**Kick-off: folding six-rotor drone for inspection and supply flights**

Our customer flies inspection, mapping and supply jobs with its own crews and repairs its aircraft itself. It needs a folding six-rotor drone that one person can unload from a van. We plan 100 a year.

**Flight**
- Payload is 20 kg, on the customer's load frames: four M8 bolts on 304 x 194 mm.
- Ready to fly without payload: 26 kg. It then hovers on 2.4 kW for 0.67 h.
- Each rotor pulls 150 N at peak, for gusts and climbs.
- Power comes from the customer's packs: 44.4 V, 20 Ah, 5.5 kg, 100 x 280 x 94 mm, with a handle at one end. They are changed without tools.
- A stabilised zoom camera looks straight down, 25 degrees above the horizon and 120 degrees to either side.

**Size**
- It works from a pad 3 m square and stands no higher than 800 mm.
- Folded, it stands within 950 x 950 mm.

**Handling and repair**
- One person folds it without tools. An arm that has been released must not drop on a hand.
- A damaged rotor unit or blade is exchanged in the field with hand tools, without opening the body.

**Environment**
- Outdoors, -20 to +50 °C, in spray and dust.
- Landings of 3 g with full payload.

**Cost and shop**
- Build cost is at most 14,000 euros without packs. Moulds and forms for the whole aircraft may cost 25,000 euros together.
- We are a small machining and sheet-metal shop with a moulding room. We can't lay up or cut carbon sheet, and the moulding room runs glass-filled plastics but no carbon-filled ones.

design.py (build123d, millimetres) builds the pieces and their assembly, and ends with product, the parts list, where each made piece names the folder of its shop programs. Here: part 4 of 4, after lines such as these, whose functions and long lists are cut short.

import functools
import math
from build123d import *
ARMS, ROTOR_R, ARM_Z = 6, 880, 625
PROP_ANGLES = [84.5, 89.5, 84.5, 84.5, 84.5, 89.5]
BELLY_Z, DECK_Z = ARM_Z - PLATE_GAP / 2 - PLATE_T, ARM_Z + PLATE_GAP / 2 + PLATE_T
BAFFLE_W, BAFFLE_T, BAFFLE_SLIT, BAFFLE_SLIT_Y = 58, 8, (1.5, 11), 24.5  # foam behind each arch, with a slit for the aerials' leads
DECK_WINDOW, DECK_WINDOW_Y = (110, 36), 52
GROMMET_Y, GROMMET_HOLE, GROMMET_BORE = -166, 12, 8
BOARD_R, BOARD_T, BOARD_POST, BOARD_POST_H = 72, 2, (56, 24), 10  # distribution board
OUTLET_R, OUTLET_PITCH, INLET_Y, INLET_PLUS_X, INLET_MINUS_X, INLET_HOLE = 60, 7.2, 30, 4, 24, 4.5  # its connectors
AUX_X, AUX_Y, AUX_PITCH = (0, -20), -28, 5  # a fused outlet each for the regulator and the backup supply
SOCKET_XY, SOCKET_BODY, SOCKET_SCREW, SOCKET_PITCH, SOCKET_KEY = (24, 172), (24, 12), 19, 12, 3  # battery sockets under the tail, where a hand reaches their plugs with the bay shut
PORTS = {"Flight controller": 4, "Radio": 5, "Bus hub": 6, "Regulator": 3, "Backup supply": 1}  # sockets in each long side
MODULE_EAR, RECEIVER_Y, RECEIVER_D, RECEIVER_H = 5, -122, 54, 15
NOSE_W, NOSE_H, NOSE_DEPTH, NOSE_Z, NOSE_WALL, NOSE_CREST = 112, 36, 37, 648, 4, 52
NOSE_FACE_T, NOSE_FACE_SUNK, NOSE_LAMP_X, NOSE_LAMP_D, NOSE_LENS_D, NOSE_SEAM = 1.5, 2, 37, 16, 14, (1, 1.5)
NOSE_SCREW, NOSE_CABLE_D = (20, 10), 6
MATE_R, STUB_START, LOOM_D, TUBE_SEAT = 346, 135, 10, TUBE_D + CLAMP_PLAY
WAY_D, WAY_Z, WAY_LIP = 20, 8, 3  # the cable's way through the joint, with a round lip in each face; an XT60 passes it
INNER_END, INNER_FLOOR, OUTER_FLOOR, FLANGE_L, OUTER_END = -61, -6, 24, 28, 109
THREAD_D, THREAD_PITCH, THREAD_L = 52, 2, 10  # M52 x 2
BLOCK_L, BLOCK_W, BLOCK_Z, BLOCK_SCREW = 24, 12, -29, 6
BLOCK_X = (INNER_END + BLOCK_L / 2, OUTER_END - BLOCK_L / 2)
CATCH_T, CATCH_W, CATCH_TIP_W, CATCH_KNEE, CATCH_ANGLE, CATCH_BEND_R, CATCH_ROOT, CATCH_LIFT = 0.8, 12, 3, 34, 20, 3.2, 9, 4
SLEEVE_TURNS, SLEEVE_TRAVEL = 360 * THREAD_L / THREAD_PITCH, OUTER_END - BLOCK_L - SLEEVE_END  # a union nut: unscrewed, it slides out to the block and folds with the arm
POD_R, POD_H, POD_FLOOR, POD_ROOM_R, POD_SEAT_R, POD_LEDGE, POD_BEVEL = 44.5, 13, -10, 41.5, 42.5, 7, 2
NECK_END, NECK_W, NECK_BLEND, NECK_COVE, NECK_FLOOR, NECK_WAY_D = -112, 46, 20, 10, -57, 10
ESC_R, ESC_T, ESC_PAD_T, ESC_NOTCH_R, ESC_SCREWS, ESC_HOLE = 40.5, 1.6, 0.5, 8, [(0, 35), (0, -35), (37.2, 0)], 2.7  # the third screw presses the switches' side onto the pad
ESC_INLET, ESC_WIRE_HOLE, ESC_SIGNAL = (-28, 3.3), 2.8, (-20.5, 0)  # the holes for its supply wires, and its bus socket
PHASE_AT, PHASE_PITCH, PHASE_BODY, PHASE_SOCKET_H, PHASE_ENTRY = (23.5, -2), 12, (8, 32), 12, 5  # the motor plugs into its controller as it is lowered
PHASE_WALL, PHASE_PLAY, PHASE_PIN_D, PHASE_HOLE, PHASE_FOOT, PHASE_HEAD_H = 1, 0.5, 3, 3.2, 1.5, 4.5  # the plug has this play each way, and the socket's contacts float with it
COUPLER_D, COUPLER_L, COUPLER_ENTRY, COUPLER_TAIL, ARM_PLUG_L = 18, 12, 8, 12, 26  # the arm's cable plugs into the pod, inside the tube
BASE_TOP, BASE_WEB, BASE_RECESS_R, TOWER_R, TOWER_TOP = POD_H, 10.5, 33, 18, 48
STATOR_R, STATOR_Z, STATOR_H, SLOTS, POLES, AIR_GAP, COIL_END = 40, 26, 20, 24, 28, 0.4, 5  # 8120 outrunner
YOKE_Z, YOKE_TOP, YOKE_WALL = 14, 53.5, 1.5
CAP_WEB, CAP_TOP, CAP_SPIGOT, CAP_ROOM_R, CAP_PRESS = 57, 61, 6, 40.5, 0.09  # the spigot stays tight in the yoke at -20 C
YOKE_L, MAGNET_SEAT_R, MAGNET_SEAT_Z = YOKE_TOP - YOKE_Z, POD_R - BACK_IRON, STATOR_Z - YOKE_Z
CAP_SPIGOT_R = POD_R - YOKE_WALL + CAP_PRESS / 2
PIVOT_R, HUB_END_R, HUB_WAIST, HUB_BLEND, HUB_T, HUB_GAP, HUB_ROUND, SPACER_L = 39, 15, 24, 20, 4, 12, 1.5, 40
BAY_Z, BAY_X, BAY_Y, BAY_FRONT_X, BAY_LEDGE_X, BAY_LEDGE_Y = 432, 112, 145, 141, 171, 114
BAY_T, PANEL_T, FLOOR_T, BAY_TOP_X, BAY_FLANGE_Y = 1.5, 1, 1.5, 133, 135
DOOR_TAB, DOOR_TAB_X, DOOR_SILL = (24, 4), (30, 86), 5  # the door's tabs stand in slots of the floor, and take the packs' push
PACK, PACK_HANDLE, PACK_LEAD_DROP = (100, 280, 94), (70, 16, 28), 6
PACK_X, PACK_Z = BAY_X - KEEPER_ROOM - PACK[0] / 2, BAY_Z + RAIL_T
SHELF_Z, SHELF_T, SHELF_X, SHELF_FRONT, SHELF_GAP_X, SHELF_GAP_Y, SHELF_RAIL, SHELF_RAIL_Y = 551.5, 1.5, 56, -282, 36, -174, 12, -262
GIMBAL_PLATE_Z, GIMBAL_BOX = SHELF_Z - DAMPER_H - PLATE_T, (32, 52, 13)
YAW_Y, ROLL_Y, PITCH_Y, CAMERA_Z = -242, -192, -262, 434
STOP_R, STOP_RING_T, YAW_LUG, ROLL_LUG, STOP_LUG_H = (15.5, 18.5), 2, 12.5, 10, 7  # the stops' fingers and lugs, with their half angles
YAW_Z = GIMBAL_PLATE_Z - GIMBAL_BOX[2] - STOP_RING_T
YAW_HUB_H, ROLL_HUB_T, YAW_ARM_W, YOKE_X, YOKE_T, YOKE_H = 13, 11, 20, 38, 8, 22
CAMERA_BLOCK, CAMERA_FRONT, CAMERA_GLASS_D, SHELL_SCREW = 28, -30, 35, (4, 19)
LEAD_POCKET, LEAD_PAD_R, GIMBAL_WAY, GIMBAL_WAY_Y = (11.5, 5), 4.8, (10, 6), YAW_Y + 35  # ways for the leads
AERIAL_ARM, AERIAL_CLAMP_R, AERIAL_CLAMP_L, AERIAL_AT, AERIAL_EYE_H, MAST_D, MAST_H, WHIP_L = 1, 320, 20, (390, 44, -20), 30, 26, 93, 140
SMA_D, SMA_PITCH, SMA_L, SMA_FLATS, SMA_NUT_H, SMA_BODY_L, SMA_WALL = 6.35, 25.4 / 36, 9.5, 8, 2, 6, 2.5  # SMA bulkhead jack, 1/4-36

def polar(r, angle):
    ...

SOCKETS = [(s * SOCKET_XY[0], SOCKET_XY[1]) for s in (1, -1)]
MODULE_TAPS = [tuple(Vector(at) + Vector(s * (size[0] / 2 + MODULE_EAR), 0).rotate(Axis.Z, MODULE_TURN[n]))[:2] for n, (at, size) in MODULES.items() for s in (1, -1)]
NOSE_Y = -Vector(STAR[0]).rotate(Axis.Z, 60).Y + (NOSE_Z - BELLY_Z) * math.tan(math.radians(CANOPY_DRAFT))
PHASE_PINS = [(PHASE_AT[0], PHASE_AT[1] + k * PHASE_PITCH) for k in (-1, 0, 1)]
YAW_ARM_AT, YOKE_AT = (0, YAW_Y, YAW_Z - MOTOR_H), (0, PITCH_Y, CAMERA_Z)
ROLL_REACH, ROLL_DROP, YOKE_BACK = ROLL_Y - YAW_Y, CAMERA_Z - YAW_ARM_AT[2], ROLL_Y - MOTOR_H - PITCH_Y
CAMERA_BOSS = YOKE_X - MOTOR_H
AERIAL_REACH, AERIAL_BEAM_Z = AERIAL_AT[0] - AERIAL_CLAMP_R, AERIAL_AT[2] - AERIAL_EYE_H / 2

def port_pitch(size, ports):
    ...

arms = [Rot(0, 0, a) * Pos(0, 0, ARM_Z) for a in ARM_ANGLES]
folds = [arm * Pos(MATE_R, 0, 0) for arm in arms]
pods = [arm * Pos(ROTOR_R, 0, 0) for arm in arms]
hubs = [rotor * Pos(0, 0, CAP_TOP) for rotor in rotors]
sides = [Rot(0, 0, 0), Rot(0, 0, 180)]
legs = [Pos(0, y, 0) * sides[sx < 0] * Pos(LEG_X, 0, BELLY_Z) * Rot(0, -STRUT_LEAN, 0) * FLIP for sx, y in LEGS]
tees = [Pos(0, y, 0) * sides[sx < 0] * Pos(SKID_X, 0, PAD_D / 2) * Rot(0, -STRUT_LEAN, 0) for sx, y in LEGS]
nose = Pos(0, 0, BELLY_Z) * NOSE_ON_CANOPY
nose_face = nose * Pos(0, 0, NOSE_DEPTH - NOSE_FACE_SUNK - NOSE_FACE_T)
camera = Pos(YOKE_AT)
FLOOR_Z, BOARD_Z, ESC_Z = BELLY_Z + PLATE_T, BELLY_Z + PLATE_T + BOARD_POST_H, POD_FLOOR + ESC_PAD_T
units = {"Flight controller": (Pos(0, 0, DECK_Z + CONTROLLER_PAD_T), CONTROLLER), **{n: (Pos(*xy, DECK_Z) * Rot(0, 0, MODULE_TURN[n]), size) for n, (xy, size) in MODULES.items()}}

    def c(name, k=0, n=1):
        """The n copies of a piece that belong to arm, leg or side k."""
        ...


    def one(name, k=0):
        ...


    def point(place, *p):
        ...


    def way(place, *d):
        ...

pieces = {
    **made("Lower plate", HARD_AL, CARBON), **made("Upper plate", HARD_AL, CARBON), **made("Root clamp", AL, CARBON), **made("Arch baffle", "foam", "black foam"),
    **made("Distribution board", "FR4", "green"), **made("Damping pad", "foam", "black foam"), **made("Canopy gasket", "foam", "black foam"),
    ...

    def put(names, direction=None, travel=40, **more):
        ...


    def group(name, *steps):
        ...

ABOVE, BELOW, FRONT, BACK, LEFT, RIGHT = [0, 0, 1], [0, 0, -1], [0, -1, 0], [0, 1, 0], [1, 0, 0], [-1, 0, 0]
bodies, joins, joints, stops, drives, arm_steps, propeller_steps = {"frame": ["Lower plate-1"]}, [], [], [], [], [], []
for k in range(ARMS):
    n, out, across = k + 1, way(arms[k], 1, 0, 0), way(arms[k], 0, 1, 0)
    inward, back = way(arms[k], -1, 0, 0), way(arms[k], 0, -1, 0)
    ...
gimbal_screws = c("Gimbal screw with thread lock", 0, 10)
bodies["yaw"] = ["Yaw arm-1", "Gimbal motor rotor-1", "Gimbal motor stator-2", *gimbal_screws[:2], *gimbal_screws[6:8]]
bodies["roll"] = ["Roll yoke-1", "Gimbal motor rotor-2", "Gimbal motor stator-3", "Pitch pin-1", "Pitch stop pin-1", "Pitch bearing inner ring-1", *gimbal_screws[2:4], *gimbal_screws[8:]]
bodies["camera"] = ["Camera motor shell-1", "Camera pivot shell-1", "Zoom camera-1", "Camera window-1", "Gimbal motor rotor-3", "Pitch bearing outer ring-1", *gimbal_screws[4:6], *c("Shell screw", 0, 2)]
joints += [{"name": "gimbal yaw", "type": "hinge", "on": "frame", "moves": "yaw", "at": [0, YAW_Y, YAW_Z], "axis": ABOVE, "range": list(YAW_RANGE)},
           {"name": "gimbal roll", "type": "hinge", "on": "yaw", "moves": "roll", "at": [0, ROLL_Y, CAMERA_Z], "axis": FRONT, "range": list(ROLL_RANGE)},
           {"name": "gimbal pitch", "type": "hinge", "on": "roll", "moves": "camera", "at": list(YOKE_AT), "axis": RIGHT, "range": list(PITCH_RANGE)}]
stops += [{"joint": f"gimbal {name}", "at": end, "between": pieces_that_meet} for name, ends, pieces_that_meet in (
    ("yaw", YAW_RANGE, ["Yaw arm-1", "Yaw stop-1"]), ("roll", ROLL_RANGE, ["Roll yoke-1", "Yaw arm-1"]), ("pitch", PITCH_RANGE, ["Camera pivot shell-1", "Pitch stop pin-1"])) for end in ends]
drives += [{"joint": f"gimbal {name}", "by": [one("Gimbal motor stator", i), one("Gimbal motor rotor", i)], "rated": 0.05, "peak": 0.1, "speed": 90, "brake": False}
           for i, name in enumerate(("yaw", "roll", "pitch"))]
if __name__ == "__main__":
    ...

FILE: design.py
    joins += [["Damping pad-1", "Upper plate-1", "glue"], ["Flight controller-1", "Damping pad-1", "glue"], ["Satellite receiver-1", "Upper plate-1", "glue"],  # by adhesive tape
              ["Canopy gasket-1", "Upper plate-1", "glue"], ["Grommet-1", "Lower plate-1", "snap"], ["Gimbal grommet-1", "Gimbal plate-1", "snap"],
              ["Nose face-1", "Nose housing-1", "glue"],
              *[[name, "Nose face-1", "glue"] for name in ["Nose camera-1", *c("Nose lamp", 0, 2)]],
              *[[one("Battery plug", i), one("Battery socket", i), "press"] for i in (0, 1)],  # plugged by hand and held by the contacts' grip
              *[[one("Leg strut", i), one(name, i), "clamp"] for i in range(4) for name in ("Leg socket", "Skid tee")],
              *[[one("Skid pad", i), one("Skid tube", i // 2), "press"] for i in range(4)],
              *[[one("Bay clinch nut", i), one("Bay side", i // 4), "press"] for i in range(8)], *[[one("Door clinch nut", i), one("Bay side", i), "press"] for i in range(2)],  # clinched
              *[[rail, "Bay floor-1", "glue"] for rail in c("Pack rail", 0, 4)], *[[one("Pack keeper", i), one("Bay tie", 4 + i), "glue"] for i in range(2)],
              *[[one("Keeper pad", 4 * j + i), one(name, i // 2), "glue"] for j, name in enumerate(("Pack keeper", "Bay side")) for i in range(4)],
              ["Battery bumper-1", "Bay panel-1", "glue"], ["Battery bumper-2", "Bay door-1", "glue"],
              *[[ball, name, "snap"] for ball in c("Damper ball", 0, 4) for name in ("Gimbal shelf-1", "Gimbal plate-1")],
              ["Pitch bearing outer ring-1", "Camera pivot shell-1", "glue"], ["Pitch pin-1", "Roll yoke-1", "glue"], ["Pitch stop pin-1", "Roll yoke-1", "glue"], ["Pitch pin-1", "Pitch bearing inner ring-1", "glue"],
              ["Camera window-1", "Camera motor shell-1", "glue"], ["Zoom camera-1", "Camera motor shell-1", "glue"],
              ["Aerial bracket-1", one("Inner joint half", AERIAL_ARM), "clamp"]]

    frame_screws, tie_screws = c("Frame screw with thread lock", 0, 40), c("Tie screw with thread lock", 0, 12)
    gear_steps = []
    for s in (0, 1):
        down = way(legs[2 * s], 0, 0, 1)
        gear_steps += [
            group(f"skid {s + 1}", put(one("Skid tube", s)), put(one("Skid tee", 2 * s), FRONT, 240), put(one("Skid tee", 2 * s + 1), BACK, 200),
                  put(c("Skid screw", s, 2), way(tees[2 * s], 1, 0, 0)), put(c("Skid nut", s, 2), way(tees[2 * s], -1, 0, 0)),
                  put(one("Skid pad", 2 * s), FRONT, 170), put(one("Skid pad", 2 * s + 1), BACK, 170), put(c("Leg strut", s, 2), way(tees[2 * s], 0, 0, 1)),
                  put(c("Pinch screw with thread lock", 2 + s, 2), way(tees[2 * s], 0, 1, 0), 20)),
            put(f"@skid {s + 1}", down, 60), put(c("Pinch screw with thread lock", s, 2), way(legs[2 * s], 0, 1, 0), 20)]
    order = [
        put("Lower plate-1"), put(c("Root clamp", 0, ARMS) + c("Standoff", 0, 4), ABOVE), put(c("Belly screw with thread lock", 0, 28), BELOW), put("Grommet-1", BELOW),
        put(c("Leg socket", 0, 4) + c("Shelf post", 0, 4), BELOW), put(frame_screws[:8] + c("Shelf post screw with thread lock", 0, 4), ABOVE),
        put(c("Battery socket", 0, 2) + c("Board post", 0, 4), ABOVE), put(c("Socket screw", 0, 4), ABOVE), put(c("Belly nut", 0, 4) + c("Board screw with thread lock", 1, 4), BELOW),
        put("Distribution board-1", ABOVE), put(c("Board screw with thread lock", 0, 4), ABOVE),
        *[group(f"side {s + 1}", put(one("Bay side", s)), put(c("Bay clinch nut", s, 4), BELOW, 15), put(one("Door clinch nut", s), FRONT, 15),
                put(c("Keeper pad", 2 + s, 2), way(sides[s], -1, 0, 0))) for s in (0, 1)],
        group("bay", put("Bay floor-1"), put(["@side 1", "@side 2"], ABOVE), put(c("Floor rivet", 0, 6), BELOW), put("Bay panel-1", FRONT), put(c("Panel rivet", 0, 8), FRONT), put(c("Panel rivet", 2, 4), BELOW),
              put(c("Pack rail", 0, 4), ABOVE), put(c("Bay tie", 0, 6), ABOVE), put(tie_screws[:6], BELOW), put(c("Pack keeper", 0, 2), ABOVE, 80), put(c("Keeper pad", 0, 4), BELOW, 15), put("Battery bumper-1", BACK)),
        *arm_steps, put(c("Root key screw with thread lock", 0, ARMS), BELOW), put(c("Root clamp screw with thread lock", 0, 12), ABOVE),
        put("@bay", BELOW, 80), put(frame_screws[8:16] + tie_screws[6:], ABOVE), put(c("Leg block", 0, 4), ABOVE), put("Upper plate-1", ABOVE),
        put(frame_screws[16:] + c("Leg screw with thread lock", 0, 8) + c("Canopy post", 0, 4), ABOVE, 70), *gear_steps,
        put(["Damping pad-1", "Radio-1", "Bus hub-1", "Regulator-1", "Backup supply-1", "Satellite receiver-1", "Canopy gasket-1"], ABOVE),
        put(["Flight controller-1", *c("Module screw with thread lock", 0, len(MODULE_TAPS))], ABOVE),
        put("Mast aerial-1", ABOVE), put("Whip aerial-1", BELOW),
        group("nose face", put("Nose face-1"), put(["Nose camera-1", *c("Nose lamp", 0, 2)], way(nose, 0, 0, -1))),
        group("canopy", put("Canopy-1"), put("Nose housing-1", way(nose, 0, 0, 1)), put(c("Nose screw", 0, 2), way(nose, 0, 0, -1), 20), put("@nose face", way(nose, 0, 0, 1))),
        put("@canopy", ABOVE, 120), put(c("Canopy screw with nylon patch", 0, 4), ABOVE),
        group("camera", put("Camera motor shell-1"), put(["Gimbal motor stator-3", "Gimbal motor rotor-3"], LEFT), put(gimbal_screws[4:6], RIGHT), put(["Zoom camera-1", "Camera window-1"], RIGHT),
              put("Camera pivot shell-1", RIGHT), put(c("Shell screw", 0, 2), RIGHT), put(["Pitch bearing outer ring-1", "Pitch bearing inner ring-1"], RIGHT)),
        group("gimbal", put("Yaw arm-1"), put(["Gimbal motor stator-1", "Gimbal motor rotor-1"], ABOVE), put(gimbal_screws[:2], BELOW),
              put(["Gimbal motor stator-2", "Gimbal motor rotor-2"], FRONT), put(gimbal_screws[6:8], BACK), put("Roll yoke-1", FRONT), put(gimbal_screws[2:4], FRONT),
              put("@camera", FRONT, 80), put(gimbal_screws[8:], LEFT), put(["Pitch pin-1", "Pitch stop pin-1"], RIGHT),
              put("Yaw stop-1", ABOVE), put("Gimbal controller-1", ABOVE), put("Gimbal plate-1", ABOVE), put(c("Gimbal head screw with nylon patch", 0, 2), ABOVE), put(["Gimbal grommet-1", *c("Damper ball", 0, 4)], ABOVE)),
        put("Gimbal shelf-1", FRONT, 90), put(c("Shelf post screw with thread lock", 1, 4), path=[[0, 0, -40], [0, 300, 0]]), put("@gimbal", BELOW),
        *propeller_steps, put(c("Battery pack", 0, 2), BACK, 300), group("door", put("Bay door-1"), put("Battery bumper-2", FRONT)),
        put("@door", path=[[0, 0, DOOR_TAB[1] + 1], [0, 40, 0]]), put(c("Door thumb screw", 0, 2), BACK), put(c("Battery plug", 0, 2), BELOW, 15)]

    def cable(d, colour, *stations):
        """stations: (body, place, points in that place); the cable runs smoothly from point to point."""
        spots = [(body, Vector(point(place, *p))) for body, place, points in stations for p in points]
        ways = [(spots[min(i + 1, len(spots) - 1)][1] - p).normalized() + (p - spots[max(i - 1, 0)][1]).normalized() if 0 < i < len(spots) - 1
                else spots[1][1] - p if i == 0 else p - spots[-2][1] for i, (_, p) in enumerate(spots)]
        return {"d": d, "finish": f"{colour} rubber", "through": [[body, list(p), [round(v, 4) for v in w.normalized()]] for (body, p), w in zip(spots, ways)]}

    def port(name, side, i, *out):
        """Points in socket i of a unit's long side, and at these distances before it."""
        place, size = units[name]
        x = port_pitch(size, PORTS[name]) * (i - (PORTS[name] - 1) / 2)
        return [point(place, x, side * (size[1] / 2 + d), size[2] / 2) for d in (-5, *out)]

    def lead(d, colour, start, between, end):
        return cable(d, colour, ("frame", here, [*start, *between, *end[::-1]]))

    # Supply rails
    #   44.4 V: two packs in parallel, 135 A in hover at full load, 400 A at peak; each by 8 AWG through its anti-spark plug to the distribution board.
    #     Both sockets have plus at their square end. The plugs are the isolators: they hang outside the bay, go in last and come out first.
    #     Each pack reports its current, cell voltages and temperature by CAN, through its plug's signal pins, to the bus hub.
    #   44.4 V: board -> XT60 -> arm cable (12 AWG pair and CAN lead in one jacket) -> pod socket -> speed controller, 22.5 A in hover, 67 A at peak;
    #     phase plug -> stator, 75 A at peak. Rotors have no brake or encoder.
    #   12 V, 2 A: board -> fuse -> regulator, with a fuse for each branch -> radio and its fan; gimbal controller (three motors with encoders, zoom camera); nose camera and lamps.
    #   5 V, 1 A: regulator, and by a fuse of its own the backup supply -> flight controller -> satellite receiver and bus hub; the hub repeats the CAN bus on a terminated lead to each node.
    #   Signals: both cameras' video -> radio; flight controller -> gimbal controller; mast -> satellite receiver; whip -> radio.
    #   The motor cut is on the pilot's station: by radio it disarms the flight controller, which stops all six speed controllers.
    here, board_top, esc_top, top, under = Pos(), BOARD_Z + BOARD_T, ESC_Z + ESC_T, DECK_Z + 9, DECK_Z - 10
    socket_tail, plug_tail, lead_z = NECK_END + COUPLER_L + COUPLER_TAIL, NECK_END - ARM_PLUG_L, PACK_Z + PACK[2] - PACK_LEAD_DROP
    cables, jacket, coil, coil_pitch = [], STUB_START - 1.5, 13.5, 100

    def coiled(start, length):
        """The arm's cable where it winds along a tube's wall, from the top; it eases into the coil and out of it."""
        steps = round(8 * abs(length) / coil_pitch)
        turns = [45 * min(1, (j + 0.5) / 2, (steps - j - 0.5) / 2) for j in range(steps)]
        return [(start + length * j / steps, *polar(coil, 90 + sum(turns[:j]))) for j in range(steps + 1)]

    for k in range(ARMS):
        side, i = (1, 5 - k) if k < 3 else (-1, k - 3)  # arms 1 to 3 by the rear window, 4 to 6 by the front one
        window = (-48 + 9 * (k % 3), side * (DECK_WINDOW_Y - 8 + 7 * (k % 3)))
        start = port("Bus hub", -1, i, 4)
        for s, colour in ((1, "red"), (-1, "black")):
            cables += [cable(4, colour, ("frame", arms[k], [(OUTLET_R, s * OUTLET_PITCH / 2, board_top - ARM_Z), (OUTLET_R + 5, s * OUTLET_PITCH / 2, -3), (OUTLET_R + 24, 3 * s, 4),
                                                            (jacket - 15, 2.1 * s, -1.5), (jacket, 2.1 * s, -1.5)])),
                       cable(4, colour, (f"arm {k + 1}", pods[k], [(socket_tail, 2.1 * s, -1.5), (-POD_R, 2.1 * s, -1.5), (-POD_ROOM_R + 3, 2.3 * s, -1.8), (ESC_INLET[0], s * ESC_INLET[1], esc_top)]))]
        cables += [cable(2.5, "white", ("frame", here, [*start, (-62, side * 30, top + 2 * (k % 3)), (*window, DECK_Z), (window[0] + 12, window[1], under)]),
                         ("frame", arms[k], [(100, 0, 12), (jacket - 12, 0, 2.6), (jacket, 0, 2.6)])),
                   cable(2.5, "white", (f"arm {k + 1}", pods[k], [(socket_tail, 0, 2.6), (-POD_R, 0, 2.6), (-30, 0, 2.6), (*ESC_SIGNAL, esc_top + 4)])),
                   # it lies coiled in stub and tube, with 115 mm of slack: a folded arm takes up 35, or a pod drawn off until its plug is in the open 95
                   cable(LOOM_D, "black", ("frame", arms[k], [(jacket, 0, 0), (STUB_START + 10, 0, 0), *coiled(MATE_R - 30, -125)[::-1], (MATE_R + INNER_FLOOR, 0, WAY_Z)]),
                         (f"arm {k + 1}", folds[k], [(OUTER_FLOOR, 0, WAY_Z), *coiled(OUTER_FLOOR + 20, 300)]),
                         (f"arm {k + 1}", pods[k], [(plug_tail - 15, 0, 0), (plug_tail, 0, 0)]))]
        for (x, y), turn in zip(PHASE_PINS, (-1, 1, 1)):  # the winding's leads lie under the coils, long enough to be soldered before the stator is seated
            start = math.degrees(math.atan2(y, x))
            cables += [cable(3.2, "copper", (f"arm {k + 1}", pods[k], [(x + PHASE_BODY[0] / 2 - PHASE_WALL, y, BASE_TOP + 2.4), (*polar(36, start + 4 * turn), BASE_TOP + 2.4),
                                                                       (*polar(39.5, start + 22 * turn), BASE_TOP + 2.4), (*polar(38.5, start + 44 * turn), BASE_TOP + 4.5),
                                                                       (*polar(35, start + 65 * turn), STATOR_Z - COIL_END - 1)]))]
    for i, (x, y) in enumerate(SOCKETS):
        side, crossed = math.copysign(1, x), x < 0  # the right socket's minus lead passes under its plus lead
        for pole, pad, colour in ((-SOCKET_PITCH / 2, INLET_PLUS_X, "red"), (SOCKET_PITCH / 2, INLET_MINUS_X, "black")):
            u, v, w, arch = x + pole, side * pad, side * PACK_X + pole, FLOOR_Z + (36.5 if crossed and pole > 0 else 43)
            cables += [cable(6.5, colour, ("frame", here, [(u, y, FLOOR_Z + 12), (u, y - 9, FLOOR_Z + 27), (u, y - 35, arch), ((u + v) / 2, (y + INLET_Y) / 2, arch), (v, INLET_Y + 35, arch),
                                                           (v, INLET_Y + 9, FLOOR_Z + 27), (v, INLET_Y, board_top)])),
                       cable(6.5, colour, ("frame", here, [(u, y, FLOOR_Z - 30), (u + 2 * side, y + 3, FLOOR_Z - 45), ((u + w) / 2, y + 5, lead_z + 13), (w - 3 * side, BAY_Y + 14, lead_z + 2), (w, BAY_Y, lead_z),
                                                           (w, PACK[1] / 2, lead_z)]))]
        cables += [lead(2, "white", [(x, y + 4, FLOOR_Z - 30)], [(x + 2 * side, y + 9, FLOOR_Z - 45), ((x + side * PACK_X) / 2, y + 11, lead_z + 10), (side * (PACK_X - 2), BAY_Y + 16, lead_z - 3)],
                        [(side * PACK_X, PACK[1] / 2, lead_z - 2)]),
                   lead(2, "white", [(x, y + 4, FLOOR_Z + 12)], [(x, y + 2, under - 6), (x + 14 * side, y - 25, under + 6), (-24 - 8 * i, 84, under + 2), (-36 - 8 * i, 60, DECK_Z), (-62, 56 - 4 * i, top + 8),
                                                                 (-118, 48 - 4 * i, top + 2), (-132 + 3 * i, 32, top)], port("Bus hub", 1, 4 + i, 6))]

    for s, colour in ((1, "red"), (-1, "black")):
        x, backup_x = (a + s * AUX_PITCH / 2 for a in AUX_X)
        cables += [lead(2, colour, [(x, AUX_Y, board_top)], [(x, AUX_Y - 8, under - 4), (20 + 2 * s, -DECK_WINDOW_Y, DECK_Z), (48, -40 + 2 * s, top + 3)], [(u, v + s, w) for u, v, w in port("Regulator", 1, 0, 6)]),
                   lead(2, colour, [(backup_x, AUX_Y, board_top)], [(backup_x, AUX_Y + 6, under - 4), (backup_x, 25, under), (backup_x - 4, 48, DECK_Z), (-48, 70 + s, top - 3), (-80, 68 + s, top - 3), (-92 - s, 86, top - 3)],
                        [(u, v + s, w) for u, v, w in port("Backup supply", 1, 0, 8)])]

    def to_gimbal(x, y):
        """From under the deck through the belly's grommet, the shelf's fork and the gimbal plate's grommet."""
        return [(x, -110, ARM_Z + 8), (x, GROMMET_Y + y, FLOOR_Z + 14), (x, GROMMET_Y + y, BELLY_Z - 25), (x, GROMMET_Y + y, SHELF_Z + 4), (x, GIMBAL_WAY_Y + 22, SHELF_Z - 7),
                (x, GIMBAL_WAY_Y + y + 2, GIMBAL_PLATE_Z + 9), (x, GIMBAL_WAY_Y + y, GIMBAL_PLATE_Z + 1), (x, GIMBAL_WAY_Y + y - 1, GIMBAL_PLATE_Z - 4), (x, YAW_Y + GIMBAL_BOX[1] / 2, YAW_Z + 5)]

    def to_nose(x):
        return [(x, NOSE_Y + 18, NOSE_Z + NOSE_SCREW[1]), (x, NOSE_Y - 6, NOSE_Z + NOSE_SCREW[1]), (x, NOSE_Y - 20, NOSE_Z + 4)]

    FC, receiver_back = "Flight controller", RECEIVER_Y + RECEIVER_D / 2
    cables += [lead(3, "black", port("Regulator", 1, 1, 6), [(56, 18, top + 4), (38, 42, top + 4)], port(FC, 1, 3, 8)),
               lead(3, "black", port("Backup supply", -1, 0, 4), [(-42, 80, top + 12), (-16, 58, top + 8)], port(FC, 1, 1, 8)),
               lead(3, "black", port("Regulator", 1, 2, 6), [(58, 42, top + 8), (24, 62, top + 8)], port("Radio", -1, 3, 6)),
               lead(3, "white", port(FC, 1, 2, 8), [(4, 52, top + 10)], port("Radio", -1, 2, 6)),
               lead(3, "white", port(FC, 1, 0, 6), [(-44, 42, top + 14), (-85, 36, top + 16), (-134, 22, top + 8)], port("Bus hub", 1, 2, 8)),
               lead(3, "black", port(FC, -1, 1, 8), [(-3, -60, top + 8)], [(0, receiver_back, top - 3), (0, receiver_back + 10, top - 3)]),
               lead(3, "black", port("Regulator", -1, 1, 10), [(140, -30, top + 4), (80, -80, top + 8), (40, -150, top + 2), *to_nose(0.8)], []),  # 12 V to the nose
               lead(1.2, "black", port("Radio", -1, 0, 6), [(-44, 52, top + 18), (-46, -52, top + 18), (-40, -150, top + 2), *to_nose(-1.6)], []),  # its video
               lead(2.5, "black", port("Regulator", -1, 0, 8), [(122, -42, top), (70, -52, top), (38, -56, DECK_Z), (20, -70, under), *to_gimbal(1.3, 0.6)], []),  # 12 V to the gimbal
               lead(2, "white", port(FC, -1, 2, 8), [(5, -50, DECK_Z), (2, -68, under), *to_gimbal(-1.3, 0.8)], []),  # its control
               lead(1.2, "black", port("Radio", -1, 1, 6), [(-8, 56, DECK_Z), (-4, 36, under + 3), (-4, -60, under + 3), *to_gimbal(-0.4, -1.5)], [])]  # its video
    cables += [cable(2, "black", ("frame", nose_face, [(s * 9, 0, -7), (s * (NOSE_LAMP_X - 9), 0, -7)])) for s in (1, -1)]

    def down_yaw_arm(x, v, *end):
        """From the gimbal controller through the yaw motor's hollow shaft and the yaw arm; x and v: the lead's place in the bundle."""
        return [("frame", here, [(x, YAW_Y + v, YAW_Z + STOP_RING_T + 6), (x, YAW_Y + v, YAW_Z - 4)]),
                ("yaw", Pos(YAW_ARM_AT), [(x, v, 0), (x, 1.5 + 0.7 * v, 0.7 * v - 5.5), (x, 6, v - 7), (x, 14, v - 7), (x, 20, v - 8.5), (x, 36, v - 14.5), (x, ROLL_REACH + 2 + 0.4 * v, v - 20.5),
                                          (x, ROLL_REACH + 5.5 + v, -24), (x, ROLL_REACH + 6 + v, -30), *[(u, ROLL_REACH + y, ROLL_DROP + z) for u, y, z in end]])]

    def round_yoke(z, v, *end):
        """On through the roll motor's hollow shaft and the yoke."""
        return [*down_yaw_arm(z, v, (z, 6 + v, 7), (z, 4.5 + 0.7 * v, 1.5 - 0.7 * v), (z, -2, -v)),
                ("roll", camera, [(-v, YOKE_BACK + 2, z), (1.5 - 0.7 * v, YOKE_BACK - 2.5 - 0.7 * v, z), (7, YOKE_BACK - 4 - v, z), (17, YOKE_BACK - 4.1 - v, z), (22 - 0.7 * v, YOKE_BACK - 6.2 - 0.7 * v, z),
                                  (31 - 0.7 * v, 38 - 0.7 * v, z), (YOKE_X + 2 - 0.7 * v, 28.2 - 0.7 * v, z), (YOKE_X + 3.9 - v, 23, z), *[(YOKE_X + x, y, w) for x, y, w in end]])]

    for d, u, v in ((0.4, -0.5, -2), (0.4, 0, -2.2), (0.4, 0.5, -2), (0.8, 1.6, -1.4)):  # three phases and the encoder's four-core lead to the yaw and the roll motor
        cables += [cable(d, "black", ("frame", here, [(2 * u, YAW_Y - LEAD_PAD_R, YAW_Z + STOP_RING_T), (2 * u, YAW_Y - LEAD_PAD_R, YAW_Z)])),
                   cable(d, "black", *down_yaw_arm(u, v, (u, 6 + v, 12), (u, 3.2, LEAD_PAD_R + 0.9), (u, 0, LEAD_PAD_R - 0.4)))]
    for d, u, v in ((0.4, -0.5, 1.2), (0.4, 0, 1.3), (0.4, 0.5, 1.2), (0.8, 1.3, 0.5)):  # and to the pitch motor
        cables += [cable(d, "black", *round_yoke(u, v, (4 - v, 11, u), (2.4, LEAD_PAD_R + 0.7, u), (0, LEAD_PAD_R - 0.4, u)))]
    for d, u, v in ((1.2, -1, -0.2), (0.8, 0.3, -0.6)):  # to the camera: 12 V, zoom and inertial sensor; video
        cables += [cable(d, "black", *round_yoke(u, v, (4 - v, 7, u), (2.5, 1.5, u), (-3, 0, u)), ("camera", camera, [(CAMERA_BOSS, 0, u), (CAMERA_BLOCK / 2, 0, u)]))]
    x, y, z = AERIAL_AT
    feeds = ([(12, receiver_back - 2.8, top - 3), (16, receiver_back + 10, top - 3), (20, -62, DECK_Z), (34, -40, under + 2), (44, 50, under + 2)],  # mast
             [*port("Radio", -1, 4, 6), (30, 62, DECK_Z + 2), (34, 68, under + 3)])  # whip
    cables += [cable(1.13, "black", ("frame", here, feed),
                     ("frame", arms[AERIAL_ARM], [(125, 30 + 3 * i, 8), (150, 36 + 3 * i, -6), (205, 31, -14 - 2 * i), *[(u, BAFFLE_SLIT_Y, -17 - 2 * i) for u in (222, 230, 238, 246)],
                                                  (275, 30, -22 - 2 * i), *[(u, y, AERIAL_BEAM_Z + 0.7 * s) for u in (AERIAL_CLAMP_R - 18, AERIAL_CLAMP_R, x - 15, x - 5)],
                                                  (x - 1.2, y, AERIAL_BEAM_Z + 2.4 * s), (x, y, AERIAL_BEAM_Z + s * (AERIAL_EYE_H / 2 - SMA_WALL - SMA_BODY_L))]))
               for i, (s, feed) in enumerate(zip((1, -1), feeds))]

    def all_arms(name, value):
        return {name.format(k + 1): value for k in range(ARMS)}

    blades_stowed = {f"blade {k + 1}{side}": angle - PROP_ANGLES[k] for k in range(ARMS) for side, angle in (("a", 180), ("b", 0))}
    product = {
        "name": "Folding industrial hexacopter drone", "yearly": 100, "balances": True,
        "pieces": pieces, "bodies": bodies, "joins": joins, "joints": joints, "stops": stops, "drives": drives, "cables": cables, "order": order,
        "limbs": [{"name": f"catch {k + 1}", "of": one("Sleeve catch", k), "box": [[CATCH_ROOT, -CATCH_W, -5], [CATCH_KNEE + 15, CATCH_W, 5]],
                   "at": point(folds[k], BLOCK_X[0] + CATCH_ROOT, 0, BLOCK_Z), "axis": way(folds[k], 0, 1, 0), "range": [0, CATCH_LIFT]} for k in range(ARMS)],
        "tolerances": {name: {"features": [{"at": [r, 0, top - CAP_SPIGOT / 2], "size": band}]}  # this press fit alone carries the motor's torque
                       for name, r, top, band in (("Rotor cap", CAP_SPIGOT_R, YOKE_TOP, "js7"), ("Rotor yoke", POD_R - YOKE_WALL, YOKE_L, "JS7"))},
        "tools": [{"on": "Bay floor-1", "at": [0, 0, BAY_Z - FLOOR_T], "payload_kg": 20}],  # the load hangs from the floor's four corner holes; this is their middle
        "show": [{"move": {**all_arms("rotor {}", 360), "gimbal yaw": 75, "gimbal pitch": -60, "gimbal roll": 20}, "seconds": 1.2, "steady": True},
                 {"move": {**all_arms("rotor {}", 720), "gimbal yaw": -75, "gimbal pitch": -30, "gimbal roll": -20}, "seconds": 1.2, "steady": True},
                 {"move": {**all_arms("rotor {}", 1080), "gimbal yaw": 0, "gimbal pitch": 0, "gimbal roll": 0}, "seconds": 1.2, "steady": True},
                 {"move": all_arms("catch {}", CATCH_LIFT), "seconds": 0.1},
                 {"move": {**all_arms("lock {}.turn", SLEEVE_TURNS), **all_arms("lock {}.slide", THREAD_L), **blades_stowed}, "seconds": 1.2},
                 {"move": all_arms("lock {}.slide", SLEEVE_TRAVEL), "seconds": 0.3},
                 {"move": {**all_arms("fold {}", 95), **all_arms("catch {}", 0)}, "seconds": 1.3}],
        "spec": {"grams": 26000,  # 15 kg of aircraft and 11 kg of battery
                 "watts": 2400, "run_hours": 0.67,
                 "volts": 44.4, "use": "aircraft, outdoor", "celsius": [-20, 50], "rpm": 2800,
                 "loads": [{"on": one("Upper hub plate", 0), "newtons": 150, "way": ABOVE, "at": point(hubs[0], 0, 0, 2 * HUB_T + HUB_GAP)}]},
    }
